**Hand-over after the customer visit: small observation aircraft**

The customer is a start-up that sells aerial watch flights to forest wardens and farm co-operatives. It has pilot users waiting and wants the first aircraft with them this season, then about 60 a year. It needs a small electric fixed-wing unmanned aircraft that one person throws by hand and that lands on grass or bare soil, without a runway or a launcher.

What they asked for:

- Take-off mass 1,000 g, so that anyone on the crew can throw it.
- Span no more than 1.1 m, for small clearings. It travels in a case of 1,000 x 400 x 400 mm inside, and one person rigs it in five minutes.
- 30 minutes in the air at 15 m/s or faster, and controllable up to 33 m/s. The crews' chargers are for 11.1 V packs.
- Payload 80 g: their day and near-infrared camera (case 30 x 30 x 22 mm, 52 g, lens 43 x 33 degrees), its pointing drive and the video link. The picture must go from the horizon to straight down.
- It flies set routes by itself. Control and video reach 1 km.
- It takes 6 g in gusts and pull-outs, 15 g in a landing, and 40 N sideways where its tail touches the ground.
- Dry weather, air up to 40 °C.
- Anyone can make the propeller dead from outside, whatever the software does.
- Users will break things. Motor, camera, servos and electronics must come out without cutting anything.

They aim at EUR 2,500 for parts and assembly, without the ground station. They have no money for expensive tooling before the first flights, and shapes may still change after the first season. Processes and suppliers are ours to choose.

**Design reasoning**

## What the throw and the case ask

A throw gives about 9 m/s, so wing area comes first. I expect about 1.19 kg with wires and glue, over the target, and size for that. At a lift coefficient of 0.9:

- Slender wing, 1.0 m x 167 mm: √(2 x 11.7 / (1.225 x 0.9 x 0.167)) = 11.3 m/s. Too fast to throw.
- Broad wing, 1.0 m span, chord 286 mm at the root and 243 mm at the tip, 0.27 m²: 8.9 m/s.

The broad wing wins. Its lift at 6 g is 1.19 x 9.81 x 6 = 70 N, or 35 N a side, about 200 mm out from each wing root.

## Layout

| Choice | Taken | Rejected, and why |
|---|---|---|
| Pitch stability | Tailless, reflexed wing | Tailplane: easier to balance, but each gram of it at x = 740 mm asks 442 / 265 = 1.7 g more in the nose |
| Propeller | Pusher, folding | Tractor: in the camera's view, and first to hit the ground |
| Wing | Two panels on a tube | One piece: 1,000 mm long in a 1,000 mm case |
| Skin | Formed ASA over foam or plywood | Carbon laminate: lighter, but it screens aerials inside it, and each piece is laid up by hand |

The wing's mean line stands 6.5 mm over the chord at the root's crest, drops to 1.1 mm under it at the hinge and rises again to the trailing edge. That reflex replaces the tail's download. The price is a narrow balance range: I estimate the neutral point at x = 311.5 mm from the nose and the balance point at 298, a margin of 5% of the mean chord.

## Wings that slide off

A 7075 tube, 10 x 0.5 x 400 mm, runs through a sleeve in the fuselage into both wings. The worst moment is at the side frames, 26 mm off centre: 35 N x 284 mm = 9.9 N m. The tube's section modulus is 33.8 mm³, so it sees 295 MPa against a yield near 500.

Beyond the tube, two 7 x 0.5 mm aluminium caps 24 mm apart take over. The moment there is about 4 N m, so each carries 170 N, or 48 MPa. A 4 mm pin 95 mm behind the tube sets incidence. One M3 screw a side keeps the wing on, and the servo's plug mates as the wing slides home.

## Elevons, rudder and their servos

At 33 m/s I allow 0.6 kPa over a whole surface.

| Surface | Needs | Has, peak |
|---|---|---|
| Elevon, 318 x 50 mm | 600 x 0.318 x 0.05² / 2 = 0.24 N m | 0.3 x 20/12 = 0.50 N m |
| Rudder, 169 x 45 mm | 600 x 0.169 x 0.045² / 2 = 0.10 N m | 0.18 x 15/12 = 0.22 N m |

The arm lengths gear the servos down. An aramid strip hinges each elevon: pin hinges would need several bearings in line in a 7 mm edge. The rudder's rod runs inside the boom to a tiller, out of harm's way in a landing.

## Tail that touches the ground

A ventral fin keeps the propeller off the soil: its tip lies 130 mm under the axis, and the blades reach 89 mm. One 6 x 0.5 mm 7075 tube, raked 15°, runs from the skid's shoe through the boom and about a third of the way up the upper fin. Sideways, 40 N x 105 mm / 11 mm³ gives 382 MPa, again under yield.

## Propulsion

A 28 mm outrunner of 1,500 rpm/V drives the 178 x 150 mm propeller directly; its two ball bearings carry the shaft. At 15,000 rpm the pitch speed is 250 x 0.15 = 37.5 m/s, above 33; whether the thrust left at 33 covers the drag has to be worked out. Peak torque of 0.13 N m asks about 20 A, or 22 A with the idle current, so controller and fuse are 30 A parts. I estimate 9 N static thrust, three quarters of the weight. The blades fold aft when the motor brakes. In a throw they pass close to the hand, so I have the autopilot keep the motor still until it has sensed the throw and the tail is clear. How long that takes has to be tested, and it costs height after the release.

## Nose: camera, battery, balance

The motor sits at the very tail, so the 228 g battery goes to the very front, in a trough on a plywood tray. One steel disc under it trims the rest: 6 g x 265 mm / 1,190 g = 1.3 mm.

The camera hangs behind a clear window in a flat under the chin. Its centre lies 13 mm off the tilt axis, so at 6 g it asks 0.056 x 9.81 x 6 x 0.013 = 0.04 N m; the servo gives 0.08. A 15 g landing asks up to 0.11 N m and can turn it back; whether its gears stand that must be settled before release.

## Air and wires

A belly scoop rams air down the boom, past the motor and out through the open spinner. A small nose scoop feeds speed controller and video transmitter. Motor leads of 1.3 mm² run down the boom. The camera's lead hangs in a loop that stays slack over the tilt. An arming plug in the fuselage's side carries the motor's current; pulling it cuts the motor.

## Pieces at 60 a year

At this volume tools must be cheap or absent, and the price aim rules out hand lay-up.

| Family | Material | Process | What it asks of the shape |
|---|---|---|---|
| Fuselage, wing and fin skins | ASA 0.35–0.5 mm | Vacuum forming, routing | Halves with draft, no undercuts |
| Elevon and rudder skins | ASA 0.3 mm | Laser | Flat faces |
| Wing and fin cores | Foam | Routing from two sides | Open bays, rounded corners |
| Bulkheads, ribs, keel, trays | Birch plywood 1.5–3 mm | Laser | Flat, tabs and slots |
| Fittings, scoops, seam strips | PA12 | Powder printing | Free form, modest walls |
| Tubes, pins, caps | 7075-T6 | Sawn and turned; laser | Straight, plain shapes |
| Joiner's sleeves, motor mount | Phenolic laminate | Sawn; milled | Simple outlines |
| Hinges, belly wear strip | Aramid cloth | Laser; stretched | Thin, bonded |

Motor, servos, propeller, radios, camera and connectors are bought.

## Building and opening it

The plywood frame is slotted together with spine, sleeve, rudder linkage and nose tray, then bonded between the two shells. The fins follow on their spar. The equipment that follows goes in through openings and comes out the same way: the motor through the boom's end on four screws, the avionics tray through the hatch on two, the camera through the hatch on two, and each elevon servo on its cover. The arming plug goes in last.

## Check against the brief

| Target | Verdict |
|---|---|
| 1,000 g | **Missed:** about 1.19 kg expected. Formed plastic and aluminium weigh more than laminate; I chose them for price and radio. Question to the customer: may it fly at 1.19 kg, or are hand-laid glass skins, which let radio through, worth their price? Their saving has to be worked out |
| Hand launch | To be tested; the extra mass and the motor's late start count here. 8.9 m/s needed against about 9 thrown is no margin: if the aircraft sinks too far, it needs less mass or more wing area |
| Span 1.1 m | Met: 1,000 mm |
| Case | Met: fuselage 874 x 220 x 336 mm with blades folded, wings beside it to 302 mm |
| Rigging in five minutes | To be tested; two wing screws |
| 30 min at 15 m/s | To be tested: 46 W estimated at 16.5 m/s takes 23 of 33.3 Wh |
| Control at 33 m/s | Servo torque suffices on paper; to be tested in flight |
| 11.1 V, 80 g payload | Met: 11.1 V pack; camera 52 g, tilt servo 5 g and video transmitter 12 g make 69 g |
| Horizon to straight down | Tilt met, 90°; **picture missed** by an estimated 3%, cut off when looking straight down. The window must open wider at its aft end. The chin's flat is too narrow for that and can't be cut deeper, as the lens swings close behind the pane, so the fuselage must be fuller there; how far has to be worked out |
| Set routes | Autopilot, airspeed sensor and satellite receiver fitted; to be tested |
| 1 km radio | To be tested |
| 6 g | To be tested: tube and caps hold on paper, the bonds need a proof load |
| 15 g landing | To be tested: the keel alone sees 37 MPa at 1.19 kg, close to plywood's limit of some 40, if the ground meets it at x = 165 mm. **Over the limit** if a hump meets it at the cross plate's slot, x = 190 mm: 175 N x 53 x 117 / 170 mm / 89 mm³ = 72 MPa. Skin and cross plate help, but by an unknown share, so the keel must be 3 mm thick instead of 1.5, which halves that to 36 MPa |
| 40 N sideways | To be tested: the spar holds on paper, its seats and the shell are unproven |
| 40 °C air | To be tested. On the ground no air flows, so the video transmitter may run only a few minutes there |
| Dry weather | Met; nothing is sealed against rain |
| Dead propeller from outside | Met: arming plug |
| Repair without cutting | Met for motor, camera, elevon and rudder servos and boards; to be tested for the camera's servo, whose arm is bonded in the cradle; radios, speed controller and airspeed sensor peel off tape, and reaching them all is to be tested |
| EUR 2,500 | Not costed; formed skins, laser-cut plywood, printed fittings and bought drives serve it |
| First aircraft this season | Not shown: suppliers' lead times and the time for the open changes and tests have to be added up |

The model that follows has neither the wider window, nor the fuller chin, nor the thicker keel yet. I won't release the aircraft without them, nor before the motor's late start and the camera servo's gears have been tested. Lighter skins aren't in the model either; they wait for the customer's answer, and so does the release.

design.py (build123d, millimetres) builds the pieces and their assembly, and ends with product, the parts list, where each made piece names the folder of its shop programs. Its other words: bodies: what moves as one, the first standing still; joins: how the copies of a body hold; joints: a tree, each at 0 in the pose drawn; holds_by: the pair that keeps a setting, or hand, or load; stops: copies that meet at the end of a range; loops: pins that close a linkage; cables: drawn only; order: each copy with the way it comes from, and how far; show: about six seconds of the product at work; yearly: how many are made in a year; spec: the ratings, loads, sizes and flows of such a product; drives: what moves each axis; tools: tool points with their payload; balances: it walks, flies, swims or balances. Part 1 of 4:

FILE: design.py
"""Hand-launched tailless observation aircraft: x runs aft from the nose, y to the right wing, heights count from the fuselage's axis."""
import functools
import math

from build123d import *


SHELL, SKIN, FLAT_SKIN = 0.5, 0.35, 0.3
SEAM, GLUE = 0.08, 0.12  # half the bond line between two skins; bond line under a skin
PLY, BULKHEAD, SLOT_PLAY = 1.5, 2, 0.2  # birch plywood
M2_HOLE, M3_HOLE, TAPPING_HOLE, PILOT_DRILL = 2.3, 3.3, 2.5, 1.7

# Fuselage. Rows: x, half width, height over the axis, depth under it
TAIL = 784
POD = [(0, 0, 0, 0), (6, 14, 17, 22), (25, 28, 36, 46), (50, 39, 54, 66), (80, 48, 70, 82), (120, 55, 83, 93), (170, 59, 89, 98), (230, 58, 83, 97),
       (300, 53, 70, 88), (390, 43, 54, 66), (480, 34, 42, 44), (570, 27, 34, 29), (660, 23, 27, 23), (TAIL, 19, 19, 19), (810, 18.2, 17.4, 18.2)]
LEAN = math.sin(math.radians(3))  # each half stops this short of a half ellipse, for draft
CHIN = ((14, -33), (110, -91))  # ends of the flat under the nose
# Blend of the wing's root. Rows: share of the chord, its knee aft and out, its foot aft and up
FAIRING = {1: [(0, -2, 5, -36, 0), (0.02, -2, 5, -31, 12), (0.1, -1, 5, -18, 25), (0.3, 0, 5, 0, 27), (0.6, 0, 5, 8, 23), (0.83, 7, 12, 45, 17), (0.93, 12, 23, 85, 10), (1, 17, 33, 112, 0)],
           -1: [(0, -2, 5, -36, 0), (0.02, -2, 5, -31, 10), (0.1, -1, 5, -18, 20), (0.3, 0, 5, 0, 24), (0.6, 0, 5, 8, 20), (0.83, 7, 12, 45, 12), (0.93, 12, 23, 85, 7), (1, 17, 33, 112, 0)]}
HATCH_Z, HATCH_GAP, RIM = 60, 0.3, 4
CATCH_X, MAGNETS, MAGNET, PEGS, PEG = 314, [(323, -4.5), (323, 4.5)], (6, 2), [(318.5, -11.5), (318.5, 11.5)], (3, 4)  # the hatch's catch and the pegs that locate it
TONGUE = dict(x=60.6, wide=8, pad=16, inner=6, thick=1.5, turn=140, bar=5)  # a gooseneck about the hatch's tip at x; the rim's front bar
PULL_X, PULL = (331, 362), (8, 0.2)  # cloth tab that the hatch is lifted by
WINDOW_AT, WINDOW, PANE, PANE_GAP = 57, (108, 41), 1, 0.4  # opening in the chin, measured along it
LEDGE, WINDOW_SCREWS = (1.7, 1.2, 3), [(along, way * y) for along, y in ((36, 15), (90, 12.5)) for way in (-1, 1)]  # the pane's ledge: wide, thick, lap on the shell
SCOOP_X, SCOOP, SCOOP_WALL, SCOOP_LAP, INLET = 430, (58, 20, 5), 0.8, 3, (44, 28)  # ram scoop for the motor: long, radius, sunk; the hole under it
NOSE_SCOOP_X, NOSE_SCOOP_Z, NOSE_SCOOP, NOSE_INLET = 34, -12.5, (26, 9), (43, 14)  # ram scoop in the right side for speed controller and video transmitter: long, radius; the hole under it: x, diameter
WEAR_X, WEAR_WIDE, WEAR = (112, 300), 44, 0.4  # aramid strip that the belly lands on
PROBE_AT, PROBE = (184, 92), (4, 72, 24)  # pitot-static probe: diameter, length, static holes
PROBE_SEAT, PROBE_BOSS = (7, 242.5, 249), (5, 3.7, 6)  # its seat: wide, end of the notch, end; the boss in the notch: long, under and over the seam
ARMING_AT, ARMING_SEAT, ARMING = (152, 17), (17, 23), (12, 13, 6.5)  # arming plug in the right side: hole, flange; EC2 housing
# Strips that lap both shells inside the seam: half height, wall, bond line. The nose strip's face in the wings' root blend, in rows: y; x at its foot, at the seam, at its top. The tail strips' edges
LAP, LAP_WALL, LAP_GLUE, NOSE_LAP_X = 3, 0.8, 0.35, (4, 7, 12, 25, 50, 80, 120, 170, 215.5)
NOSE_LAP_FACE = [(61, 220.9, 219.5, 220.6), (66, 227.5, 226.1, 227.1), (73, 233.4, 231.9, 232.7), (83, 239.1, 236.9, 237.8), (95, 243.6, 240.1, 241.3), (107.9, 246.5, 241.6, 243.1)]
WEDGE_GLUE = 0.15  # bond line on top of the tail strips
TAIL_LAP_EDGES = [(510, 107.9), (520, 91), (545, 66), (575, 45.5), (600, 32), (620, 22.6)], [(519, 107.9), (529, 93), (550, 71), (575, 52.8), (600, 38.3), (630, 24.5)]

# Wings. Pairs are root and tip; shares count from the leading edge to the hinge
ROOT_Y, PANEL, DIHEDRAL, ROOT_GAP = 110, 390, 2, 0.2
LEAD, HINGE_X, TRAIL, EDGE = (241, 284), 477, 527, 0.5
CREST, FLAT, SOLE, HINGE_TOP, HINGE_LOW = 0.34, (0.22, 0.7), 6.6, 2.4, 4.6
WING_TOP = [(0, 0, 0), (0.01, 4, 3.3), (0.035, 7.8, 6.4), (0.08, 12, 9.8), (0.15, 15.9, 13), (0.24, 18.6, 15.2), (CREST, 19.5, 16), (0.48, 18, 14.8),
            (0.62, 14.1, 11.6), (0.76, 9, 7.6), (0.88, 4.9, 4.4), (1, HINGE_TOP, HINGE_TOP)]
WING_CHIN = [(0, 0), (0.01, 2.4), (0.035, 4.1), (0.08, 5.4), (0.15, 6.3), (FLAT[0], SOLE)]
WING_HEEL = [(0.85, 6), (1, HINGE_LOW)]
TIP_DOWELS, DOWEL = [(344, 5), (355, 5)], (3, 8)
ELEVON, ELEVON_GAP, HINGE_GAP, BEVEL = (35, 355), 1, 0.4, 4
STRIP = (20, 0.2)  # aramid hinge
CORE_SPAN, CORE_END = (3, PANEL - PLY - 0.1), 506
CORE_RIBS, CORE_RIB, CORE_NOSE, CORE_WEB, CORE_REAR, BAY_R = (33, 64, 96, 127, 158, 214, 258, 302, 346), 2.5, 6, (15, 6), 5, 4.2
CAP, CAP_TAPER, CAP_GLUE = (7, 0.5), (110, 2.5), {1: 0.19, -1: 0.03}  # spar caps; start of their taper and its end's width; bond line under the curved skin and on the flat one
JOINER_X, JOINER_Z, JOINER, SLEEVE = 323, 7, (10, 0.5, 400), (11, 0.45)  # 10 mm wing tube and its sleeves: diameter, wall
JOINER_LEAD = (2, 0.25)  # taper of the joiner's ends: long, deep
PIN_X, PIN_Z, PIN, PIN_LEAD = 418, 1.5, (4, 24), (3, 1.25)  # incidence pin and its cone
TAB_X, TAB_Z, TAB, TAB_SCREW_Y, TAB_PLAY, SOCKET_WALL = 352, -2, (10, 5, 14), 101, 0.25, 1.2  # root tab: wide, high, reach
ROOT_PLUG_X, ROOT_PLUG_Z, ROOT_PLUG = 382, 2, (14, 6, 9)
LEAD_WAY = (6, 10)  # groove for the servo's lead

# Servos: case long, wide, under and over the lugs; shaft from the case's end; screw centres
MICRO = dict(long=23, wide=12, under=16, over=5, shaft=6, screws=28, lug=1.5, hole=2.3)
NANO = dict(long=20, wide=8.5, under=12.5, over=3, shaft=4.5, screws=24, lug=1, hole=1.8)
ARM_Z, ARM, WIRE, WIRE_BEND, KEEPER = 9, 1.5, 1.6, 2.4, (4, 2)
WIRE_THREAD, WIRE_SHORT = 10, 6  # M1.6 on a pushrod's end, and how far it ends from its ball
BALL, BALL_LINK, BALL_STUD = 4, (6, 2.4, 3.6, 14), 2  # ball link: eye across and wide, shank across and long
EYELET, EYELET_SEAT = (1.65, 3, ARM), 3.2  # bearing of the pushrod in the tiller: bore, diameter, length
LINK_SPAN, SERVO_X, SERVO_ARM, HORN_HOLE = sum(ELEVON) / 2, 378, 12, (478, -18)
HORN_PEGS, HORN_PEG = (485, 495), 2.5
COVER_AT, COVER, COVER_R, COVER_WALL, COVER_SCREWS = (374, 186), (52, 44), 4, 0.9, (45, 37)
LEAD_PLUG_X, LEAD_PLUG = 390, (12, 9.6, 4)  # the servo's own plug, on its cover

# Fins: 1 the upper, -1 the ventral. Pairs are root and tip; x counts from "at"
FIN_TILT, FIN_GAP, RUDDER_X, RUDDER_R = 3, 0.19, 739, 3.4
FIN = {1: dict(at=(RUDDER_X, 30), span=172, lead=(-128, -68), half=5.4, rear=RUDDER_R, flat=(0.4, 0.55), back=-4, rib=2, shoe=0, short=0),
       -1: dict(at=(TAIL, -26), span=101, lead=(-139, -68), half=4.6, rear=EDGE, flat=(0.3, 0.5), back=0, rib=4, shoe=2, short=18)}
FIN_BAYS = {1: [[(-116, 6), (-50, 6), (-68, 60), (-97, 60)], [(-38, 6), (-11, 6), (-14, 60), (-56, 60)], [(-96, 64), (-13, 64), (-15, 113), (-79, 113)], [(-78, 117), (-15, 117), (-18, 165), (-61, 165)]],
            -1: [[(-122, 6), (-77, 6), (-67, 52), (-90, 52)], [(-64, 6), (-26, 6), (-28, 48), (-55, 48)], [(-54, 52), (-28, 52), (-30, 91), (-45, 91)]]}
FIN_BAY_R = 4.2
PLINTH = [(0, 1.6, 1.8), (3, 2.2, 4), (6, 3.3, 8), (9, 5, 14), (13, 7.8, 23), (17, 10.4, 31)]  # blend under a fin: depth, wider, further ahead
PLINTH_END, PLINTH_R = 2, 1.9
FIN_SPAR_X, FIN_SPAR_RAKE, FIN_SPAR, FIN_SPAR_Z = 704, 15, (6, 0.5), (-127, 84)  # raked, so that it reaches the skid's shoe
SPAR_SEAT, GLUE_WELL = (24, 10, 2), (16, 0.25)  # long, wide, thick; its well for the glue: long, deep
RUDDER_SERVO_X, RUDDER_SERVO_Z, TILLER_Z, TILLER_ARM, TILLER, TILLER_FLATS, RUDDER_PIN = 291, 2.5, 5, 15, 5, 3.4, 2.6
TILLER_PIN, TILLER_HUB = (3, 10), (7, 8)  # steel journal; the hub that holds it: diameter, top
RUDDER_BAYS = 5
ROD_SLEEVE, ROD_SLEEVE_X, GUIDES_X = (4, 0.3), (340, 640), (350, 480, 620)

# Frame
FRONT_X, MAIN_X, REAR_X, RING = 136, 308, 425, 7
BOOM_X, BOOM_RING = GUIDES_X[-1] + PLY, 3  # bulkhead under the front of the upper fin, against the last rod guide; its ring leaves the rudder's rod room to lift out
TRAY_X, TRAY_Z, TRAY_WIDE, TRAY_THICK, TRAY_SCREW = (136.5, 266), -30, 48, 3, (141, 9)
PRONG_Y, PRONG_WIDE, PRONG_SEAT = 17.5, 7, 3.5
SIDE_Y, SIDE_TAB = 26, (-8, -3)
SPINE_WIDE, CRUTCH_TAIL = 10, (692, 749)
FRONT_BAR, MAIN_BAR_TOP, BAR_EDGE, SIDE_TOP, LEDGE_TENON = 8, 4, 3, 12, (10, -38.5, -35.5)
KEEL_TOP, KEEL_TABS, KEEL_HOLES, KEEL_HOLE, FORMER = -70, ((-89, -82), (-81, -74)), (156, 173, 208, 228, 248, 268), 12, (190, -80, -89)  # the former: x, top, middle of its lap
BATTERY_TRAY_X, BATTERY_Z, BATTERY_TONGUE, BATTERY_EDGE, CAMERA_BAY, KEY = 12, -21, 92, 103, (-38, 27.5), 3.5
# Lightening windows: from, to, half width
TRAY_WINDOWS = [(148, 209, 15), (221, 260, 11)]
CRUTCH_WINDOW = (712, 731, 15)
RIB_WINDOWS = [[(254, -1.5), (312, -2.6), (312, 15), (280, 12.5), (254, 4.5)], [(394, -2.6), (412, -2.6), (412, 6), (394, 8.5)], [(425, -2.6), (456, -2.6), (456, 1.4), (425, 3.8)]]

# Propeller drive
MOUNT_X, MOUNT_HOLES, MOUNT_HOLE, MOUNT_BORE = 757, [(-8, 0), (8, 0), (0, -9.5), (0, 9.5)], 3.2, 8  # 16 and 19 mm motor face
MOUNT_R, MOUNT_ARM, EAR_R = 18.1, 7, 15.9  # the cross that carries the motor, and the circle of its screws
MOTOR_FRAME_X, MOTOR_FRAME_BORE, MOTOR_FRAME_GLUE, MOTOR_BOSS = 745, 35.6, (0.15, 0.15), (6, 6)  # its bond line, and so much more at the seam
MOTOR, SHAFT, SHOULDER, STUD, LEADS_R = (27.6, 7, 21), 3.17, 10, (5, 16), 11.5
PROP_X, PROP_R, PROP_PITCH, PIVOT_R = 799, 89, 150, 14
YOKE, YOKE_WAIST, BLADE_ROOT, BLADE_PIN, FORK_FLOOR, BRIDGE, SPINNER_SCREW_Y = (7, 12), 5.5, 8, (3, 12), 3.7, (1.5, 4), 7.5  # the bridge: thick, reach past the pin
PROP_ROLL, FOLDED = 120, {"lower": 0, "upper": 90}
BLADE = [(18, 7.4, 7), (24, 9.5, 5), (32, 14, 3), (44, 17, 2.2), (58, 17, 1.8), (70, 15, 1.5), (81, 11.5, 1.2), (PROP_R, 6, 0.9)]  # radius, chord, thickness
SPINNER_X, SPINNER, SPINNER_WALL, SPINNER_LUG = TAIL + 1, (19, 12), 0.9, 1.5  # the round stub that ends the boom: radius, and length to its open end

# Camera
CAMERA_AT, CAMERA_TILT, CAMERA, LENS, CAMERA_SCREWS = (86, -46), 90, (22, 30), (16, 12), 20
CAMERA_OFF = (8, -10)  # its middle from the tilt axis when it is level: it hangs low then, and sees out under the nose
CRADLE_WALL, CRADLE_CHEEK, CRADLE_ARM, BUSH = 1.6, 2.6, 8, 4
BRACKET_Y, BRACKET_WALL, BRACKET_WIDE, HANGER_AT, HANGER_BOSS, JAW = 20.5, 2.2, 13, (100, 23.2), (5.4, 7), 2

# Battery, boards and radios
BATTERY_X, BATTERY, STRAP_X, STRAP = 22, (72, 34, 42), 70, (20, 1)
TROUGH = dict(long=73.5, wide=39, wall=1.2, high=16, flare=(13, 3.5), lip=4, tab=(18, 26))  # the battery's stop; x counts from the pack's front
TRIM_X, TRIM, TRIM_SEAT, TRIM_WEIGHTS = 33, (22, 2), (19, 4), 1  # discs that set the balance, and their tapped seat: diameter, thick
BOARD, BOARD_R = 1.2, 2
POWER_X, POWER, POWER_HOLES, POWER_HOLE, SPACER = 170, (52, 46), (45, 39), 2.2, (4.5, 1.1, 4)
PILOT_X, PILOT, PILOT_HOLES, PILOT_HOLE, DAMPER = 231, (66, 50), 30.5, 3.2, (8, 8, 6, 4.4)  # rubber mount: diameter, high, stud, depth of its thread
XT60, XT30, XT_PLUG = (15.5, 8.1, 15.5, 7.2), (10.2, 5.2, 8, 5), 8  # long, wide, high, pitch
KK_PITCH, KK_DEEP, KK_HIGH, XH = 2.54, 5.8, 3.2, (7.4, 5.8, 7)
BATTERY_SOCKET, CONTROLLER_SOCKET, SUPPLY_HEADER, VIDEO_HEADER = (-8, -17), (-20.5, 0), (21, 0), (12, -18.5)  # on the power board
PILOT_KK3 = {name: (28, 9 * (k - 2)) for k, name in enumerate(("left servo", "controller", "rudder servo", "camera servo", "right servo"))}
PILOT_KK4 = {"receiver": (-28, -17.4), "power": (-28, -5.8), "satellites": (-28, 5.8), "modem": (-28, 17.4), "airspeed": (0, 21)}
MR30, MR30_PITCH = (10, 12.6, 5.2), 3.5
# On the battery's tray, and the airspeed sensor under it: x, y; long, wide, high
SHELF = {"controller": (59, 24.8), "airspeed": (92, 34), "motor": (118, 36), "receiver": (48, -23.3), "video": (82, 37), "modem": (112, -43)}
UNITS = {"controller": (45, 8, 24), "airspeed": (18, 14, 7), "receiver": (22, 5, 13), "video": (32, 7, 18), "modem": (36, 6, 18)}
GPS_X, GPS = 110, (22, 22, 7)

# Worked out
DECK = PLY / 2
AXIS_Z = FIN[-1]["span"] * math.cos(math.radians(FIN_TILT)) - FIN[-1]["lead"][1] * math.sin(math.radians(FIN_TILT)) - FIN[-1]["at"][1]
HINGE_Z = HINGE_TOP - SKIN - GLUE
COVER_Z = COVER_WALL - SOLE
SERVO_Z = COVER_Z + MICRO["wide"] / 2
LUG_SPAN = LINK_SPAN - ARM_Z - ARM / 2
ROD_OFF = ARM / 2 + WIRE_BEND + 0.1
RUDDER_ARM_Z = RUDDER_SERVO_Z + ARM_Z + ARM / 2
ROD_Y = TILLER_ARM - 0.85
UNDER_TRAY, UNDER_BATTERY = TRAY_Z - TRAY_THICK, BATTERY_Z - PLY
HANGERS = [(HANGER_AT[0], way * HANGER_AT[1]) for way in (-1, 1)]
YOKE_FRONT = FORK_FLOOR + BRIDGE[0]
TRIM_SCREW = TRIM_WEIGHTS * TRIM[1] + TRIM_SEAT[1] - 1
TRAY_SCREWS = [(TRAY_SCREW[0], way * TRAY_SCREW[1]) for way in (-1, 1)]
POWER_Z, PILOT_Z = TRAY_Z + SPACER[2], TRAY_Z + DAMPER[1]
LOW = (Align.CENTER, Align.CENTER, Align.MIN)
HIGH = (Align.CENTER, Align.CENTER, Align.MAX)


def eased(table, x):
    """The row at x, on smooth curves through the rows of the table."""
    k = max(i for i in range(len(table) - 1) if i == 0 or table[i][0] <= x)
    rate = lambda i, c: (table[i + 1][c] - table[i][c]) / (table[i + 1][0] - table[i][0])

    def slope(i, c):
        if i in (0, len(table) - 1):
            return rate(min(i, len(table) - 2), c)
        before, after = table[i][0] - table[i - 1][0], table[i + 1][0] - table[i][0]
        return (rate(i - 1, c) * after + rate(i, c) * before) / (before + after)

    h = table[k + 1][0] - table[k][0]
    t = (x - table[k][0]) / h
    return [(1 + 2 * t) * (1 - t) ** 2 * table[k][c] + t * (1 - t) ** 2 * h * slope(k, c) + t * t * (3 - 2 * t) * table[k + 1][c] + t * t * (t - 1) * h * slope(k + 1, c) for c in range(1, len(table[0]))]


def between(pair, share):
    return pair[0] + (pair[1] - pair[0]) * share


def slab(x0, x1, y0, y1, z0, z1):
    return Solid.make_box(abs(x1 - x0), abs(y1 - y0), abs(z1 - z0), Plane((min(x0, x1), min(y0, y1), min(z0, z1))))


def bar(start, end, d):
    way = Vector(end) - Vector(start)
    return Solid.make_cylinder(d / 2, way.length, Plane(start, z_dir=way))


def rounded(points, radius=0):
    """A face through these corners."""
    area = sum(a[0] * b[1] - a[1] * b[0] for a, b in zip(points, [*points[1:], points[0]]))
    face = Face(Wire.make_polygon(points if area > 0 else points[::-1]))
    return face.fillet_2d(radius, face.vertices()) if radius else face


def oblong(x0, x1, y0, y1, radius=0):
    return rounded([(x0, y0), (x1, y0), (x1, y1), (x0, y1)], radius)


def corners(wide, high):
    return [(a * wide / 2, b * high / 2) for a in (-1, 1) for b in (-1, 1)]


def handed(part, hand):
    """The right-hand piece as it is, or its mirror image."""
    return part if hand > 0 else part.mirror(Plane.XZ)


# The outer shapes

def pod_at(x, inset=0):
    """Half width, height and depth of the fuselage at x, so far under its skin."""
    table = [(math.sqrt(row[0]), *row[1:]) for row in POD]
    size = lambda on, c: eased(table, math.sqrt(on))[c]
    sizes = []
    for c in range(3):
        on, lean = max(x - inset, 0.02), 0
        for _ in range(6 if inset else 0):
            lean = math.atan((size(on + 0.01, c) - size(on, c)) / 0.01)
            on = max(x - inset * math.sin(lean), 0.02)
        sizes.append(size(on, c) - inset * math.cos(lean))
    return sizes


def pod_side(x, z, inset=0):
    """Its half width at that height."""
    width, top, bottom = pod_at(x, inset)
    rise = LEAN + (1 - LEAN) * abs(z) / (top if z > 0 else bottom)
    return width * math.sqrt(max(1 - rise ** 2, 0) / (1 - LEAN ** 2))


def arch(width, high):
    knee, weight = (width / (1 + 2 * LEAN), 2 * high * (1 + LEAN) / (1 + 2 * LEAN)), (1 + 2 * LEAN) / 3
    return Edge.make_bezier((width, 0), knee, (-knee[0], knee[1]), (-width, 0), weights=[1, weight, weight, 1])


@functools.cache
def pod_half(side, inset):
    wires = []
    for k in range(44):
        x = max(inset, 0) + 0.15 + (TAIL + 8 + 4 * bool(inset)) * (k / 43) ** 2 + 0.5 * min(k, 4)
        width, top, bottom = pod_at(x, inset)
        wires.append(Plane.YZ.offset(x) * Wire([arch(width, top if side > 0 else -bottom), Edge.make_line((-width, 0), (width, 0))]))
    return Solid.make_loft(wires)


def foil(rows, inset, past=0):
    """One side of an aerofoil, so far under its skin and so much longer. A row: x, height, and "line" if it is reached in a straight line."""
    points, straight = [Vector(row[:2]) for row in rows], [len(row) > 2 for row in rows]
    roots = [math.sqrt(p.X - points[0].X) for p in points]
    table = [(r, p.Y) for r, p in zip(roots, points)]
    ways = [Vector(2 * r, (eased(table, r + 0.001)[0] - p.Y) / 0.001) for r, p in zip(roots, points)]
    for k in range(1, len(points)):
        if straight[k]:
            run = points[k] - points[k - 1]
            ways[k - 1], ways[k] = (run * (2 * roots[i] / run.X) for i in (k - 1, k))
    points = [p + Vector(w.Y, -w.X).normalized() * inset for p, w in zip(points, ways)]
    points[-1] += ways[-1] * ((rows[-1][0] + past - points[-1].X) / ways[-1].X)
    ends = sorted({0, *(i for k in range(len(points)) if straight[k] for i in (k - 1, k))})
    return [Edge.make_line(points[a], points[b]) if straight[b] else
            Edge.make_spline(points[a:b + 1], [ways[i] * (roots[b] - roots[a]) for i in (a, b)], parameters=[(r - roots[a]) / (roots[b] - roots[a]) for r in roots[a:b + 1]], scale=False)
            for a, b in zip(ends, ends[1:])]


def half_section(rows, inset, past):
    """That side, closed well under the chord."""
    edges = foil(rows, inset, past)
    nose, tail = edges[0] @ 0, edges[-1] @ 1
    return Wire([*edges, *Wire.make_polygon([tail, (tail.X, -6), (nose.X, -6), nose], close=False).edges()])


def whole_section(upper, lower, inset, past):
    top, bottom = foil(upper, inset, past), [edge.mirror(Plane.XZ) for edge in foil(lower, inset, past)]
    return Wire([*top, Edge.make_line(top[-1] @ 1, bottom[-1] @ 1), *bottom[::-1]])


def across(span, side=1):
    """The plane of a section, with its heights upward or downward."""
    return Plane((0, span, 0), x_dir=(1, 0, 0), z_dir=(0, -side, 0))


def chord_x(span, share):
    return between((between(LEAD, span / PANEL), HINGE_X), share)


def wing_rows(side, span):
    if side > 0:
        rows = [(chord_x(span, f), between(high, span / PANEL)) for f, *high in WING_TOP]
    else:
        rows = [*((chord_x(span, f), h) for f, h in WING_CHIN), (chord_x(span, FLAT[1]), SOLE, "line"), *((chord_x(span, f), h) for f, h in WING_HEEL)]
    return [*rows, (TRAIL, EDGE, "line")]


def wing_half(side, inset=0, past=0):
    """All under the upper or over the lower surface of the right wing: x aft, y along the span from the root, z up from the chord."""
    return Solid.make_loft([across(span, side) * half_section(wing_rows(side, span), inset, past) for span in (-1 - past, PANEL + past)], ruled=True)


def wing_section(span, inset, end):
    return whole_section(wing_rows(1, span), wing_rows(-1, span), inset, end - TRAIL)


def wing_place(hand):
    return Location((0, hand * ROOT_Y, 0), (hand * DIHEDRAL, 0, 0))


def fin_rear(side, span):
    return FIN[side]["back"] - span * math.tan(math.radians(FIN_TILT))


def fin_rows(side, span):
    fin = FIN[side]
    along = lambda share: between((between(fin["lead"], span / fin["span"]), fin_rear(side, span)), share)
    nose = [(along(fin["flat"][0] * f), fin["half"] * math.sqrt(f * (2 - f))) for f in (0, 0.03, 0.12, 0.3, 0.6, 1)]
    taper = [(along(between((fin["flat"][1], 1), f)), between((fin["half"], fin["rear"]), drop)) for f, drop in ((0.18, 0.055), (0.36, 0.22), (1, 1))]
    return [*nose, (along(fin["flat"][1]), fin["half"], "line"), *taper[:2], (*taper[2], "line")]


def fin_half(side, face, inset=0, past=0):
    """The same for one face of a fin: x aft along its seat, y out along its span, z across."""
    return Solid.make_loft([across(span, face) * half_section(fin_rows(side, span), inset, past) for span in (FIN_GAP - past, FIN[side]["span"] - FIN[side]["shoe"] + past)], ruled=True)


def fin_section(side, span, inset):
    return whole_section(fin_rows(side, span), fin_rows(side, span), inset, -FIN[side]["short"])


def fin_place(side):
    x, z = FIN[side]["at"]
    return Location((x, 0, z)) * Rot(0, side * FIN_TILT, 0) * Rot(side * 90, 0, 0)


def plinth(side, inset):
    """The blend that rises from the boom to a fin's seat."""
    rows, wires = [row[:2] for row in fin_rows(side, 0)], []
    lead, last = rows[0][0], TAIL + 12 + 2 * bool(inset) - FIN[side]["at"][0]
    rows = [*rows[:None if side > 0 else -1], (last, PLINTH_END)]
    turns = [math.sqrt(x - lead) for x, _ in rows]
    for depth, wider, ahead in PLINTH:
        spread = lambda x: math.sqrt(min((x - lead) / 14, 1) * (2 - min((x - lead) / 14, 1)))
        points = [(x - (ahead - inset * (0.7 + ahead / 20)) * (last - x) / (last - lead), -depth - inset * (depth == 0), h + (wider - inset * (0.8 + wider / 25)) * spread(x)) for x, h in rows]
        curve = Edge.make_spline([(x, y, -z) for x, y, z in points[:0:-1]] + points, parameters=[-t for t in turns[:0:-1]] + turns)
        wires.append(Wire([curve, Edge.make_line(curve @ 1, curve @ 0)]))
    solid = Solid.make_loft(wires)
    return fin_place(side) * solid.fillet(PLINTH_R - inset, [solid.faces().sort_by(Axis.Y)[-1].edges().sort_by(SortBy.LENGTH)[-1]])


def fairing(side, inset):
    """The blend from the right wing's root into the pod, over or under the seam."""
    outline, table = Wire(foil(wing_rows(side, 0), 0)), [(math.sqrt(row[0]), *row[1:]) for row in FAIRING[side]]

    @functools.cache
    def poles(mark):
        root = outline @ mark
        aft, out, foot_aft, foot_up = eased(table, math.sqrt(mark))
        return (Vector(root.X, ROOT_Y, root.Y), Vector(root.X + aft, pod_side(root.X + aft, side * root.Y) + out, root.Y + 0.1 * foot_up),
                Vector(root.X + foot_aft, pod_side(root.X + foot_aft, side * (root.Y + foot_up)) - 2.5, root.Y + foot_up))

    def point(mark, t):
        root, knee, foot = poles(mark)
        return root * (1 - t) ** 2 + knee * (2 * t * (1 - t)) + foot * t * t

    def under(mark, t):
        run, inward = point(min(mark + 0.0005, 1), t) - point(max(mark - 0.0005, 0), t), point(mark, t + 0.01) - point(mark, t - 0.01)
        p = point(mark, t) - inward.cross(run).normalized() * inset
        return p.X, p.Y, side * (p.Z if mark else 0)

    marks = [(1 - math.cos(math.pi * (k / 26) ** 1.15)) / 2 for k in range(27)]
    curves = [Edge.make_spline([under(mark, t) for mark in marks], parameters=list(range(27))) for t in (-0.08 - 0.03 * bool(inset), 0.1, 0.28, 0.46, 0.64, 0.82, 1)]
    return Solid.extrude(Shell.make_loft([Wire([curve]) for curve in curves]).face(), (0, 0, -side * 70))


def chin_plane():
    """The flat under the nose: x along it, z into the pod."""
    (x0, z0), (x1, z1) = CHIN
    return Plane((x0, 0, z0), x_dir=(x1 - x0, 0, z1 - z0), z_dir=(z0 - z1, 0, x1 - x0))


@functools.cache
def hull(side, inset=0):
    """The upper or lower half of the fuselage as a solid: its outside, or the room so far under it."""
    past = 6 * bool(inset)
    keep, root = slab(-10, TAIL + past, -ROOT_Y - past, ROOT_Y + past, 0 if inset else side * SEAM, side * 120), fairing(side, inset)
    solid = (pod_half(side, inset) & keep).fuse(root & keep, root.mirror(Plane.XZ) & keep, plinth(side, inset) & keep)
    return (solid if side > 0 else solid.split(chin_plane().offset(inset), Keep.TOP)).solid()


def frame_outline(x, thick, inset, narrower=0):
    """The fuselage's section, for a plate that stands from x aft."""
    width, top, bottom = map(min, pod_at(x, inset), pod_at(x + thick, inset))
    return Face(Wire([arch(width - narrower, top), arch(narrower - width, -bottom)]))


def oval(half_width, inside):
    """The outline of half_width(x), round a place inside it."""
    ends = []
    for step in (-64, 64):
        x = inside
        while abs(step) > 0.001:
            x, step = (x + step, step) if x + step > 1 and half_width(x + step) > 0 else (x, step / 2)
        ends.append(x)
    xs = [between(ends, (1 - math.cos(math.pi * k / 14)) / 2) for k in range(15)]
    side = [(x, -half_width(x) if 0 < k < 14 else 0) for k, x in enumerate(xs)]
    return Face(Wire([Edge.make_spline(side + [(x, -y) for x, y in side[-2:0:-1]], periodic=True, parameters=list(range(29)))]))


def hatch_outline(z, inset):
    return oval(lambda x: pod_side(x, z, inset), GPS_X)


def deck_outline(start, end, z, inset=SHELL + GLUE + SEAM):
    """The fuselage's plan at that height, for a plate that is bonded in it."""
    xs = [between((math.sqrt(start), math.sqrt(end)), k / 10) ** 2 for k in range(11)]
    side = [(x, pod_side(x, z, inset)) for x in xs]
    left, right = Edge.make_spline([(x, -y) for x, y in side]), Edge.make_spline(side[::-1])
    return Face(Wire([left, Edge.make_line(left @ 1, right @ 0), right, Edge.make_line(right @ 1, left @ 0)]))


def on_spar(z):
    """The fin spar's axis at that height."""
    return Vector(FIN_SPAR_X - z * math.tan(math.radians(FIN_SPAR_RAKE)), 0, z)


def on_flank(x):
    """The skin's right side at the nose scoop's height."""
    return Vector(x, pod_side(x, NOSE_SCOOP_Z), NOSE_SCOOP_Z)


# Fuselage

ARMING_Y = pod_side(*ARMING_AT)
INLET_OUT = Vector(0, 0, 1).cross(on_flank(NOSE_INLET[0] + 1) - on_flank(NOSE_INLET[0] - 1)).normalized()
# Start, end and diameter of the holes for fin spar, tiller, arming plug, wing screws and the nose's air inlet
DECK_HOLES = [(on_spar(38), on_spar(15), FIN_SPAR[0] + 0.2), ((RUDDER_X, 0, 36), (RUDDER_X, 0, 10), TILLER + 0.4),
              ((ARMING_AT[0], ARMING_Y + 3, ARMING_AT[1]), (ARMING_AT[0], ARMING_Y - 12, ARMING_AT[1]), ARMING_SEAT[0])]
BELLY_HOLES = [(on_spar(-36), on_spar(-15), FIN_SPAR[0] + 0.2), *(((TAB_X, way * TAB_SCREW_Y, -34), (TAB_X, way * TAB_SCREW_Y, 0), 7) for way in (-1, 1)),
               (on_flank(NOSE_INLET[0]) + INLET_OUT * 3, on_flank(NOSE_INLET[0]) - INLET_OUT * 4, NOSE_INLET[1])]


def probe_notch(play=0):
    """Seen from above, in the leading edge of the right stub."""
    half = PROBE_SEAT[0] / 2 + play
    return oblong(PROBE_SEAT[1] - 16, PROBE_SEAT[1] + play, PROBE_AT[1] - half, PROBE_AT[1] + half, half - 0.3)


def make_upper_shell():
    with BuildPart() as shell:
        add(hull(1))
        add(hull(1, SHELL), mode=Mode.SUBTRACT)
        split(bisect_by=Plane.XY.offset(HATCH_Z), keep=Keep.BOTTOM)
        extrude(probe_notch(), 20, mode=Mode.SUBTRACT)
        add([bar(*hole) for hole in DECK_HOLES], mode=Mode.SUBTRACT)
    return shell.part


def belly_openings():
    """Camera window and air inlet, seen from below."""
    chin = chin_plane()
    with BuildSketch() as openings:
        with Locations((chin.from_local_coords((WINDOW_AT, 0, 0)).X, 0)):
            Ellipse(WINDOW[0] / 2 * chin.x_dir.X, WINDOW[1] / 2)
        with Locations((SCOOP_X + INLET[0] / 2, 0)):
            Ellipse(INLET[0] / 2, INLET[1] / 2)
    return openings.sketch


def make_lower_shell():
    openings = belly_openings()
    with BuildPart() as shell:
        add(hull(-1))
        add(hull(-1, SHELL), mode=Mode.SUBTRACT)
        extrude(openings, -110, mode=Mode.SUBTRACT)
        extrude(probe_notch(), -20, mode=Mode.SUBTRACT)
        add([bar(*hole) for hole in BELLY_HOLES], mode=Mode.SUBTRACT)
    return shell.part


def hood(long, radius):
    """Half an ellipsoid that lies along x, behind a scoop's mouth."""
    with BuildPart() as dome:
        with BuildSketch():
            Ellipse(long, radius)
            add(oblong(0, 2 * long, 0, 2 * radius), mode=Mode.INTERSECT)
        revolve(axis=Axis.X)
    return dome.part


def ram_scoop(mouth, long, radius):
    """A hood with a flange that is bonded on the lower shell."""
    flange, outside, inside = (mouth * hood(long + more, radius + more) for more in (SCOOP_LAP, 0, -SCOOP_WALL))
    with BuildPart() as scoop:
        add(flange)
        add(pod_half(-1, -SEAM - SCOOP_WALL), mode=Mode.INTERSECT)
        add(outside)
        add(inside, mode=Mode.SUBTRACT)
        add(pod_half(-1, -SEAM), mode=Mode.SUBTRACT)
    return scoop.part


def make_scoop():
    """Rams the motor's cooling air into the boom. It stands 40 mm over the ground in a landing."""
    long, radius, sunk = SCOOP
    mouth, end = (Vector(x, 0, sunk - pod_at(x)[2]) for x in (SCOOP_X, SCOOP_X + long))
    return ram_scoop(Plane(mouth, x_dir=end - mouth, z_dir=(0, -1, 0)), long, radius)


def make_nose_scoop():
    """Rams air along the speed controller and the video transmitter. It leaves down the boom, with the motor's."""
    mouth, end = on_flank(NOSE_SCOOP_X), on_flank(NOSE_SCOOP_X + NOSE_SCOOP[0])
    return ram_scoop(Plane(mouth, x_dir=end - mouth, z_dir=(0, 0, -1)), *NOSE_SCOOP)


LAP_INSET = SHELL + LAP_GLUE + LAP_WALL


def nose_lap_plan(level):
    """At the strip's foot (0), at the seam (1) or at its top (2)."""
    z, faces = LAP * (level - 1), []
    for inset, tip, aft, inward in ((SHELL + LAP_GLUE, 1.4, 0, 0), (LAP_INSET, 2.4, 2, 0.9)):
        side = [(x, pod_side(x, z, inset), z) for x in NOSE_LAP_X]
        blend = Edge.make_spline([side[-1], *((row[level + 1] + aft, row[0] - inward, z) for row in NOSE_LAP_FACE)])
        faces.append([blend.mirror(Plane.XZ), Edge.make_spline([*((x, -y, z) for x, y, _ in side[::-1]), (tip, 0, z), *side]), blend])
    return Wire([*faces[0], *faces[1], *(Edge.make_line(faces[0][k] @ 1, faces[1][k] @ 1) for k in (0, 2))])


def make_nose_seam_strip():
    """Runs round the nose from one stub rib to the other. A boss fills the notch in the right stub, and seats the probe."""
    (wide, notch, end), (long, under, over), probe_y = PROBE_SEAT, PROBE_BOSS, PROBE_AT[1]
    band, neck = Solid.make_loft([nose_lap_plan(level) for level in range(3)], ruled=True), wide / 2 - 0.6
    with BuildPart() as strip:
        with BuildSketch(Plane.XZ):
            add(rounded([(notch - long, -neck), (notch, -under), (notch, over), (notch - long, neck)]))
        extrude(amount=-ROOT_Y)
        extrude(probe_notch(-GLUE), 20, both=True, mode=Mode.INTERSECT)
        add([band, bar((notch - 2, probe_y, 0), (end, probe_y, 0), 2 * neck - 0.2)])
        add(bar((PROBE_AT[0], probe_y, 0), (end, probe_y, 0), PROBE[0] + 0.2), mode=Mode.SUBTRACT)
    return strip.part


def tail_seam_strip(hand):
    """A wedge in the trailing edge of the root's blend, and a band from there to the motor's frame."""
    (inner, outer), end = TAIL_LAP_EDGES, MOTOR_FRAME_X + 0.2
    boom = [inner[-1], *((x, pod_side(x, LAP, SHELL + LAP_WALL)) for x in (660, 700, end))]
    band = Face(Wire([*map(Edge.make_spline, (inner, outer, boom)), Edge.make_line(inner[0], outer[0]), *Wire.make_polygon([outer[-1], (end, outer[-1][1]), boom[-1]], close=False).edges()]))
    with BuildPart() as strip:
        add([Pos(-LAP_GLUE, -LAP_GLUE, -sunk) * (hull(way, SHELL) & Solid.extrude(Pos(0, 0, sunk) * band, (0, 0, way * LAP))) for way, sunk in ((1, WEDGE_GLUE), (-1, 0))])
    return handed(strip.part, hand)


def make_right_seam_strip():
    return tail_seam_strip(1)


def make_left_seam_strip():
    return tail_seam_strip(-1)


def make_arming_seat():
    """Lies flush in the skin with its flange inside, and holds the arming plug's socket."""
    (x, z), (hole, flange), (long, wide, high) = ARMING_AT, ARMING_SEAT, ARMING
    disc = lambda d, deep: bar((x, ARMING_Y - deep, z), (x, ARMING_Y + 5, z), d)
    with BuildPart() as seat:
        add([disc(hole - 0.3, 4) & pod_half(1, 0), disc(flange, 4.5) & pod_half(1, SHELL + SEAM)])
        add(slab(x - wide / 2 - 1.1, x + wide / 2 + 1.1, ARMING_Y - long, ARMING_Y - 4, z - high / 2 - 1.1, z + high / 2 + 1.1))
        add(slab(x - wide / 2 - 0.1, x + wide / 2 + 0.1, 0, ARMING_Y + 5, z - high / 2 - 0.1, z + high / 2 + 0.1), mode=Mode.SUBTRACT)
    return seat.part


def make_wear_strip():
    with BuildPart() as strip:
        add(pod_half(-1, -SEAM - WEAR))
        add(slab(*WEAR_X, -WEAR_WIDE / 2, WEAR_WIDE / 2, -40, -120), mode=Mode.INTERSECT)
        add(pod_half(-1, -SEAM), mode=Mode.SUBTRACT)
    return strip.part


def make_hatch():
    with BuildPart() as hatch:
        add(pod_half(1, 0))
        split(bisect_by=Plane.XY.offset(HATCH_Z + HATCH_GAP), keep=Keep.TOP)
        add(pod_half(1, SHELL), mode=Mode.SUBTRACT)
    return hatch.part


def make_hatch_rim():
    with BuildPart() as rim:
        with BuildSketch():
            add(hatch_outline(HATCH_Z, SHELL + 0.06))
            with BuildSketch(mode=Mode.SUBTRACT):
                add(hatch_outline(HATCH_Z, SHELL + RIM))
                add(oblong(0, CATCH_X, -50, 50), mode=Mode.INTERSECT)
                add(oblong(TONGUE["x"] + TONGUE["bar"], TONGUE["x"] + 20, -TONGUE["wide"] / 2 - 0.4, TONGUE["wide"] / 2 + 0.4))
            with Locations(MAGNETS):
                Circle(MAGNET[0] / 2 + 0.05, mode=Mode.SUBTRACT)
            with Locations(PEGS):
                Circle(PEG[0] / 2 + 0.15, mode=Mode.SUBTRACT)
        extrude(amount=PLY)
    return rim.part


def make_hatch_frame():
    with BuildPart() as frame:
        with BuildSketch():
            add(hatch_outline(HATCH_Z + HATCH_GAP + PLY, SHELL + 0.06))
            with BuildSketch(mode=Mode.SUBTRACT):
                add(hatch_outline(HATCH_Z + HATCH_GAP + PLY, SHELL + RIM))
                add(oblong(TONGUE["x"] + TONGUE["pad"] + 2, CATCH_X, -50, 50), mode=Mode.INTERSECT)
                add(oblong(GPS_X - 7, GPS_X + 7, -50, 50), mode=Mode.SUBTRACT)
            with Locations(MAGNETS):
                Circle(MAGNET[0] / 2 + 0.05, mode=Mode.SUBTRACT)
            with Locations(PEGS):
                Circle(PEG[0] / 2 + 0.05, mode=Mode.SUBTRACT)
        extrude(amount=PLY)
    return frame.part


def make_hatch_tongue():
    """Its origin is the hatch's tip, about which the hatch swings up. It curves round the rim's bar, and its toe lies under the skin ahead of the tip."""
    inner, outer, toe = TONGUE["inner"], TONGUE["inner"] + TONGUE["thick"], math.radians(TONGUE["turn"])
    with BuildPart() as tongue:
        with BuildSketch(Plane.XZ):
            Circle(outer)
            add(rounded([(0, 0), (outer * math.cos(1), -outer * math.sin(1)), (TONGUE["pad"], -1), (TONGUE["pad"], 0)]))
            Circle(inner, mode=Mode.SUBTRACT)
            add(rounded([(0, 0), (20 * math.cos(toe), -20 * math.sin(toe)), (20, -20), (20, 0)]), mode=Mode.INTERSECT)
        extrude(amount=TONGUE["wide"] / 2, both=True)
    return tongue.part


def make_pull_tab():
    with BuildPart() as tab:
        extrude(oblong(*PULL_X, -PULL[0] / 2, PULL[0] / 2, 3), PULL[1])
    return tab.part


def make_window():
    """Lies flush in the chin, and comes off for the lens and the trim weights."""
    with BuildPart() as window:
        with BuildSketch():
            with Locations((WINDOW_AT, 0)):
                Ellipse(WINDOW[0] / 2 - PANE_GAP, WINDOW[1] / 2 - PANE_GAP)
            with Locations(WINDOW_SCREWS):
                Circle(1, mode=Mode.SUBTRACT)
        extrude(amount=PANE)
    return window.part


def make_window_frame():
    """Bonded inside the chin, with a ledge for the pane. x runs along the chin, and z into the pod."""
    with BuildPart() as frame:
        add(chin_plane().to_local_coords(pod_half(-1, SHELL + SEAM)))
        with BuildSketch(Plane.XY.offset(SHELL + SEAM)):
            with Locations((WINDOW_AT, 0)):
                Ellipse(WINDOW[0] / 2 + LEDGE[2], WINDOW[1] / 2 + LEDGE[2])
        extrude(amount=PANE + LEDGE[1] - SHELL - SEAM, mode=Mode.INTERSECT)
        for less, high in ((0, PANE), (LEDGE[0], 5)):
            with BuildSketch():
                with Locations((WINDOW_AT, 0)):
                    Ellipse(WINDOW[0] / 2 - less, WINDOW[1] / 2 - less)
            extrude(amount=high, mode=Mode.SUBTRACT)
        with Locations([(x, y, PANE) for x, y in WINDOW_SCREWS]):
            Cylinder(2.4, 4.6, align=LOW)
            Cylinder(0.65, 4.6, align=LOW, mode=Mode.SUBTRACT)
    return frame.part


def bulkhead_sketch(x, bars, wide=RING):
    """A ring with cross bars, each from one height to another; it ends under the hatch's rim."""
    with BuildSketch() as ring:
        add(frame_outline(x, BULKHEAD, SHELL + GLUE))
        with BuildSketch(mode=Mode.SUBTRACT) as windows:
            add(frame_outline(x, BULKHEAD, SHELL + wide))
            add([oblong(-70, 70, *heights) for heights in bars], mode=Mode.SUBTRACT)
            fillet([v for v in windows.vertices() if abs(v.Y) > 1.5], 3)
        add(oblong(-70, 70, HATCH_Z - PLY - SEAM, 100), mode=Mode.SUBTRACT)
    return ring.sketch


def slots(ys, wide, z0, z1):
    return [oblong(y - (wide + SLOT_PLAY) / 2, y + (wide + SLOT_PLAY) / 2, z0 - SLOT_PLAY / 2, z1 + SLOT_PLAY / 2) for y in ys]


def make_front_bulkhead():
    """Its arch carries the keel, its bar the avionics tray, and its shoulders the battery tray's arms."""
    bar_low = UNDER_TRAY - FRONT_BAR
    ring, lap_y = bulkhead_sketch(FRONT_X, [(bar_low, UNDER_TRAY - SEAM), (-120, KEEL_TABS[0][1] + 5)]), pod_side(FRONT_X, LAP, LAP_INSET) - 0.04
    with BuildPart() as bulkhead:
        with BuildSketch():
            add(ring)
            for way in (-1, 1):
                add(oblong(way * CAMERA_BAY[0], -way * (BATTERY_TONGUE / 2 + 3), bar_low + 1, UNDER_BATTERY - SEAM))
                add(oblong(way * lap_y, way * 70, -LAP - SEAM, LAP + SEAM), mode=Mode.SUBTRACT)
            add([*slots((0,), PLY, *KEEL_TABS[0]), *slots((0,), *LEDGE_TENON)], mode=Mode.SUBTRACT)
        extrude(amount=BULKHEAD)
    return bulkhead.part


def make_keel():
    """Takes the landing from the belly to both bulkheads."""
    start = FRONT_X + BULKHEAD
    belly = [(x, -pod_at(x, SHELL + GLUE)[2]) for x in (between((start, MAIN_X), k / 10) for k in range(11))]
    with BuildPart() as keel:
        with BuildSketch():
            add(Face(Wire([Edge.make_spline(belly), *Wire.make_polygon([belly[-1], (MAIN_X, KEEL_TOP), (start, KEEL_TOP), belly[0]], close=False).edges()])))
            add([oblong(x, x + BULKHEAD, *tab) for x, tab in zip((FRONT_X, MAIN_X), KEEL_TABS)])
            add(slots((FORMER[0] + PLY / 2,), PLY, -120, FORMER[2]), mode=Mode.SUBTRACT)
            with Locations([(x, (KEEL_TOP - pod_at(x)[2]) / 2) for x in KEEL_HOLES]):
                Circle(KEEL_HOLE / 2, mode=Mode.SUBTRACT)
        extrude(amount=PLY)
    return keel.part


def make_belly_former():
    """Laps across the keel, and backs the skin beside it."""
    x, top, lap = FORMER
    with BuildPart() as former:
        with BuildSketch():
            add(frame_outline(x, PLY, SHELL + GLUE))
            add([oblong(-70, 70, top, 100), *slots((0,), PLY, lap, top)], mode=Mode.SUBTRACT)
        extrude(amount=PLY)
    return former.part


def make_tray_ledge():
    """Tenoned into the front bulkhead's bar; takes the avionics tray's screws."""
    (x, y), (wide, low, high), face = TRAY_SCREW, LEDGE_TENON, FRONT_X + BULKHEAD
    with BuildPart() as ledge:
        add(slab(face, x + 3, -y - 3, y + 3, UNDER_TRAY - FRONT_BAR, UNDER_TRAY))
        add(slab(face + 1.2, x + 3, 3 - y, y - 3, UNDER_TRAY - FRONT_BAR, UNDER_TRAY - 1.2), mode=Mode.SUBTRACT)
        add(slab(FRONT_X, face, -wide / 2, wide / 2, low, high))
        add([bar((*screw, UNDER_TRAY), (*screw, UNDER_TRAY - FRONT_BAR), PILOT_DRILL) for screw in TRAY_SCREWS], mode=Mode.SUBTRACT)
    return ledge.part


def make_main_bulkhead():
    ring = bulkhead_sketch(MAIN_X, [(SIDE_TAB[0] - BAR_EDGE, MAIN_BAR_TOP), (UNDER_TRAY - BAR_EDGE, TRAY_Z + BAR_EDGE), (-120, KEEL_TOP)])
    with BuildPart() as bulkhead:
        with BuildSketch():
            add(ring)
            add(slots((-PRONG_Y, PRONG_Y), PRONG_WIDE + SLOT_PLAY, UNDER_TRAY, TRAY_Z), mode=Mode.SUBTRACT)
            add(slots((-SIDE_Y, SIDE_Y), PLY, *SIDE_TAB), mode=Mode.SUBTRACT)
            add([*slots((0,), SPINE_WIDE, -DECK, DECK), *slots((0,), PLY, *KEEL_TABS[1])], mode=Mode.SUBTRACT)
        extrude(amount=BULKHEAD)
    return bulkhead.part


def make_rear_bulkhead():
    ring = bulkhead_sketch(REAR_X, [(SIDE_TAB[0] - BAR_EDGE, 0)])
    with BuildPart() as bulkhead:
        with BuildSketch():
            add(ring)
            add(slots((-SIDE_Y, SIDE_Y), PLY, *SIDE_TAB), mode=Mode.SUBTRACT)
            add(oblong(-SPINE_WIDE / 2 - SEAM, SPINE_WIDE / 2 + SEAM, -DECK - SEAM, 5), mode=Mode.SUBTRACT)
        extrude(amount=BULKHEAD)
    return bulkhead.part


def make_boom_bulkhead():
    """Holds the boom's section where the fins twist it. It slides on along the spine, and the seam strips lie in its notches."""
    ring, lap_y = bulkhead_sketch(BOOM_X, [(-LAP, LAP)], BOOM_RING), TAIL_LAP_EDGES[0][-1][1] - LAP_GLUE - SLOT_PLAY
    with BuildPart() as bulkhead:
        with BuildSketch():
            add(ring)
            add(slots((0,), SPINE_WIDE, -DECK, DECK), mode=Mode.SUBTRACT)
            add([oblong(way * lap_y, way * 70, -LAP - SEAM, LAP + SEAM) for way in (-1, 1)], mode=Mode.SUBTRACT)
        extrude(amount=BULKHEAD)
    return bulkhead.part


def bracket_key(edge):
    """A wedge that points forward from the edge of the camera's bay."""
    return rounded([(edge - KEY, 0), (edge + 1, -KEY - 1), (edge + 1, KEY + 1)])


def make_battery_tray():
    """Carries battery, controller and radios. The camera goes down through the bay between its arms, and hooks on that bay's front edge."""
    strap_y, tab_y = BATTERY[1] / 2 + STRAP[1] / 2, (TROUGH["wide"] + TROUGH["wall"]) / 2
    with BuildPart() as tray:
        with BuildSketch():
            add(deck_outline(BATTERY_TRAY_X, FRONT_X - SEAM, UNDER_BATTERY))
            add(oblong(FRONT_X - 5, FRONT_X + BULKHEAD, -BATTERY_TONGUE / 2, BATTERY_TONGUE / 2))
            add(oblong(BATTERY_EDGE, FRONT_X + 10, *CAMERA_BAY, 1), mode=Mode.SUBTRACT)
            add(bracket_key(BATTERY_EDGE), mode=Mode.SUBTRACT)
            with Locations((STRAP_X, -strap_y), (STRAP_X, strap_y)):
                RectangleRounded(STRAP[0] + 2, 2, 0.8, mode=Mode.SUBTRACT)
            with Locations([(BATTERY_X + sum(TROUGH["tab"]) / 2, way * tab_y) for way in (-1, 1)]):
                Rectangle(TROUGH["tab"][1] - TROUGH["tab"][0] + SLOT_PLAY, PLY, mode=Mode.SUBTRACT)
            with Locations(HANGERS):
                Circle(TAPPING_HOLE / 2, mode=Mode.SUBTRACT)
        extrude(amount=PLY)
    return tray.part


def make_battery_stop():
    """A trough with a flared mouth: the pack slides in over the rear lip, and drops between lip and front wall. Its origin is on the pack's front."""
    long, half, wall, (flare, wider) = TROUGH["long"], TROUGH["wide"] / 2, TROUGH["wall"], TROUGH["flare"]
    plan = lambda more: [(x, way * (y + more)) for way in (-1, 1) for x, y in [(-more, half - 2), (2 - more, half), (long - flare, half), (long + more, half + wider)][::-way]]
    with BuildPart() as stop:
        extrude(rounded(plan(wall)), TROUGH["high"])
        extrude(rounded(plan(0)), TROUGH["high"], mode=Mode.SUBTRACT)
        add(slab(long - 1, long + wall, -2 * half, 2 * half, TROUGH["lip"], TROUGH["high"]), mode=Mode.SUBTRACT)
        add([slab(*TROUGH["tab"], way * half, way * (half + wall), -PLY, 0) for way in (-1, 1)])
    return stop.part


def make_trim_seat():
    """Bonded under the battery's tray. The screw ends inside it, and the tray's plywood lies between it and the pack."""
    return tube(TRIM_SEAT[0], (TRIM_SEAT[0] - 3) / 2, TRIM_SEAT[1])


def make_trim_weight():
    """One disc moves the balance point 1.3 mm forward."""
    return tube(TRIM[0], (TRIM[0] - M3_HOLE) / 2, TRIM[1])

def make_avionics_tray():
    """Lifts out through the hatch: two prongs sit in the main bulkhead, and two screws hold its front."""
    with BuildPart() as tray:
        with BuildSketch():
            add(oblong(*TRAY_X, -TRAY_WIDE / 2, TRAY_WIDE / 2, 2))
            add([oblong(TRAY_X[1] - 5, MAIN_X + PRONG_SEAT, y - PRONG_WIDE / 2, y + PRONG_WIDE / 2, 1.2) for y in (-PRONG_Y, PRONG_Y)])
            add([oblong(x0, x1, -half, half, 5) for x0, x1, half in TRAY_WINDOWS], mode=Mode.SUBTRACT)
            with Locations(TRAY_SCREWS):
                Circle(TAPPING_HOLE / 2, mode=Mode.SUBTRACT)
            with Locations([(POWER_X + x, y) for x, y in corners(*POWER_HOLES)]):
                Circle(M2_HOLE / 2, mode=Mode.SUBTRACT)
            with Locations([(PILOT_X + x, y) for x, y in corners(PILOT_HOLES, PILOT_HOLES)]):
                Circle(M3_HOLE / 2, mode=Mode.SUBTRACT)
        extrude(amount=TRAY_THICK)
    return tray.part


def make_side_frame():
    """Hangs the pod on the joiner's sleeve."""
    start, low, top = MAIN_X + BULKHEAD, SIDE_TAB[0] - BAR_EDGE, JOINER_Z + SIDE_TOP
    with BuildPart() as frame:
        with BuildSketch():
            add(rounded([(start, low), (REAR_X, low), (REAR_X, 0), (JOINER_X + 10, top), (start, top)]))
            add(oblong(MAIN_X, REAR_X + BULKHEAD, *SIDE_TAB))
            add(rounded([(JOINER_X + 13, low + 5), (REAR_X - 22, low + 5), (REAR_X - 22, -0.5), (JOINER_X + 13, top - 6)], 2.5), mode=Mode.SUBTRACT)
            with Locations((JOINER_X, JOINER_Z)):
                Circle(SLEEVE[0] / 2 + 0.05, mode=Mode.SUBTRACT)
        extrude(amount=PLY)
    return frame.part


def servo_case_x(size):
    """Front and rear end of a servo's case, from its shaft."""
    return size["shaft"] - size["long"], size["shaft"]


def servo_screws_x(size):
    return [sum(servo_case_x(size)) / 2 + way * size["screws"] / 2 for way in (-1, 1)]


def make_servo_mount():
    """Holds the rudder's servo ahead of the main bulkhead, under the hatch. Its origin is the servo's."""
    (front, rear), half, face, deep = servo_case_x(MICRO), MICRO["wide"] / 2 + 0.25, MAIN_X - SEAM - RUDDER_SERVO_X, 6
    with BuildPart() as mount:
        extrude(oblong(servo_screws_x(MICRO)[0] - 3, face, -half - 1.6, half + 1.6), -deep)
        fillet(mount.faces().sort_by(Axis.X)[0].edges().filter_by(Axis.Z), 3)
        add(slab(face - 1.5, face, -10, 10, SIDE_TAB[0] - BAR_EDGE - RUDDER_SERVO_Z, MAIN_BAR_TOP - RUDDER_SERVO_Z))
        add(slab(front - 0.25, rear + 0.25, -half, half, -deep, 0), mode=Mode.SUBTRACT)
        add([bar((x, 0, 0), (x, 0, -deep), PILOT_DRILL) for x in servo_screws_x(MICRO)], mode=Mode.SUBTRACT)
    return mount.part


def make_crutch():
    """Spine of the boom, and the plate that carries fin spar and tiller and ends in the motor's frame."""
    (x0, x1, half), rake = CRUTCH_WINDOW, math.radians(FIN_SPAR_RAKE)
    with BuildPart() as crutch:
        with BuildSketch():
            add(oblong(MAIN_X, CRUTCH_TAIL[0] + 2, -SPINE_WIDE / 2, SPINE_WIDE / 2))
            add(deck_outline(CRUTCH_TAIL[0], MOTOR_FRAME_X - SEAM, LAP, LAP_INSET + GLUE))
            add(oblong(RUDDER_X, CRUTCH_TAIL[1], 0.2 - MOTOR_FRAME_BORE / 2, MOTOR_FRAME_BORE / 2 - 0.2))
            add(oblong(x0, x1, -half, half, 4), mode=Mode.SUBTRACT)
            add([oblong(x - SLOT_PLAY / 2, x + PLY + SLOT_PLAY / 2, -2.1, 2.1) for x in GUIDES_X], mode=Mode.SUBTRACT)
            with Locations((FIN_SPAR_X, 0)):
                SlotOverall((FIN_SPAR[0] + SLOT_PLAY) / math.cos(rake) + PLY * math.tan(rake), FIN_SPAR[0] + SLOT_PLAY, mode=Mode.SUBTRACT)
            with Locations((RUDDER_X, 0)):
                Circle((TILLER_BUSH[1] + SLOT_PLAY) / 2, mode=Mode.SUBTRACT)
        extrude(amount=PLY)
    return crutch.part


def rod_z(x):
    """Height of the rudder's pushrod, which falls from over the joiner to the tiller."""
    return between((RUDDER_ARM_Z, TILLER_Z), (x - RUDDER_SERVO_X) / (RUDDER_X - RUDDER_SERVO_X)) + ROD_OFF


def make_rod_guide():
    """The sleeve is bonded in its fork. Its tenon slides in the spine, and is bonded at the height that the rod asks; y = 0 is the rod's."""
    low, half = -rod_z(GUIDES_X[-1]), ROD_SLEEVE[0] / 2 + 0.05
    foot, neck = -rod_z(GUIDES_X[0]) - DECK, low + DECK
    with BuildPart() as guide:
        with BuildSketch():
            add(rounded([(-2, foot), (2, foot), (2, neck), (5, neck), (ROD_Y + half + 2, -4), (ROD_Y + half + 2, half), (ROD_Y - half - 2, half), (ROD_Y - half - 3, -1), (-2, neck + 3)]))
            with Locations((ROD_Y, half)):
                SlotCenterToCenter(2 * half, 2 * half, rotation=90, mode=Mode.SUBTRACT)
        extrude(amount=PLY)
    return guide.part


def tube(d, wall, length):
    with BuildPart() as piece:
        Cylinder(d / 2, length, align=LOW)
        if wall:
            Cylinder(d / 2 - wall, length, align=LOW, mode=Mode.SUBTRACT)
    return piece.part


WING_SLEEVE = JOINER[2] / 2 + 0.3 - ROOT_Y - ROOT_GAP


def make_centre_sleeve():
    return tube(*SLEEVE, 2 * ROOT_Y)


def make_wing_sleeve():
    return tube(*SLEEVE, WING_SLEEVE)


def make_joiner():
    (d, wall, length), (long, deep) = JOINER, JOINER_LEAD
    with BuildPart() as joiner:
        with BuildSketch(Plane.XZ):
            add(rounded([(d / 2 - wall, 0), (d / 2 - deep, 0), (d / 2, long), (d / 2, length - long), (d / 2 - deep, length), (d / 2 - wall, length)]))
        revolve(axis=Axis.Z)
    return joiner.part


def make_incidence_pin():
    """Its cone finds the hole in the stub rib."""
    (d, length), (long, deep) = PIN, PIN_LEAD
    with BuildPart() as pin:
        with BuildSketch(Plane.XZ):
            add(rounded([(0, 0), (d / 2 - deep, 0), (d / 2, long), (d / 2, length), (0, length)]))
        revolve(axis=Axis.Z)
    return pin.part


FIN_SPAR_LONG = round((on_spar(FIN_SPAR_Z[1]) - on_spar(FIN_SPAR_Z[0])).length)


def make_fin_spar():
    return tube(*FIN_SPAR, FIN_SPAR_LONG)


def make_rod_sleeve():
    return tube(*ROD_SLEEVE, ROD_SLEEVE_X[1] - ROD_SLEEVE_X[0])


# Wings

def root_rib(span, inset, play, round_tab):
    with BuildPart() as rib:
        with BuildSketch():
            add(Face(wing_section(span, inset, CORE_END - 6)))
            add(oblong(TAB_X - TAB[0] / 2 - round_tab, TAB_X + TAB[0] / 2 + round_tab, TAB_Z - round_tab, TAB_Z + TAB[1] + round_tab), mode=Mode.SUBTRACT)
            add([rounded(window, 2) for window in RIB_WINDOWS], mode=Mode.SUBTRACT)
            with Locations((ROOT_PLUG_X, ROOT_PLUG_Z)):
                Rectangle(ROOT_PLUG[0] + SLOT_PLAY, ROOT_PLUG[1] + SLOT_PLAY, mode=Mode.SUBTRACT)
            for at, d in (((JOINER_X, JOINER_Z), SLEEVE[0] + 0.1), ((PIN_X, PIN_Z), PIN[0] + play)):
                with Locations(at):
                    Circle(d / 2, mode=Mode.SUBTRACT)
        extrude(amount=BULKHEAD)
    return rib.part


def make_stub_rib():
    return root_rib(0, SHELL + 0.16, 0.2, TAB_PLAY + SOCKET_WALL + 0.1)


def make_root_rib():
    return root_rib(1.5, SKIN + 0.18, 0.1, 0.1)
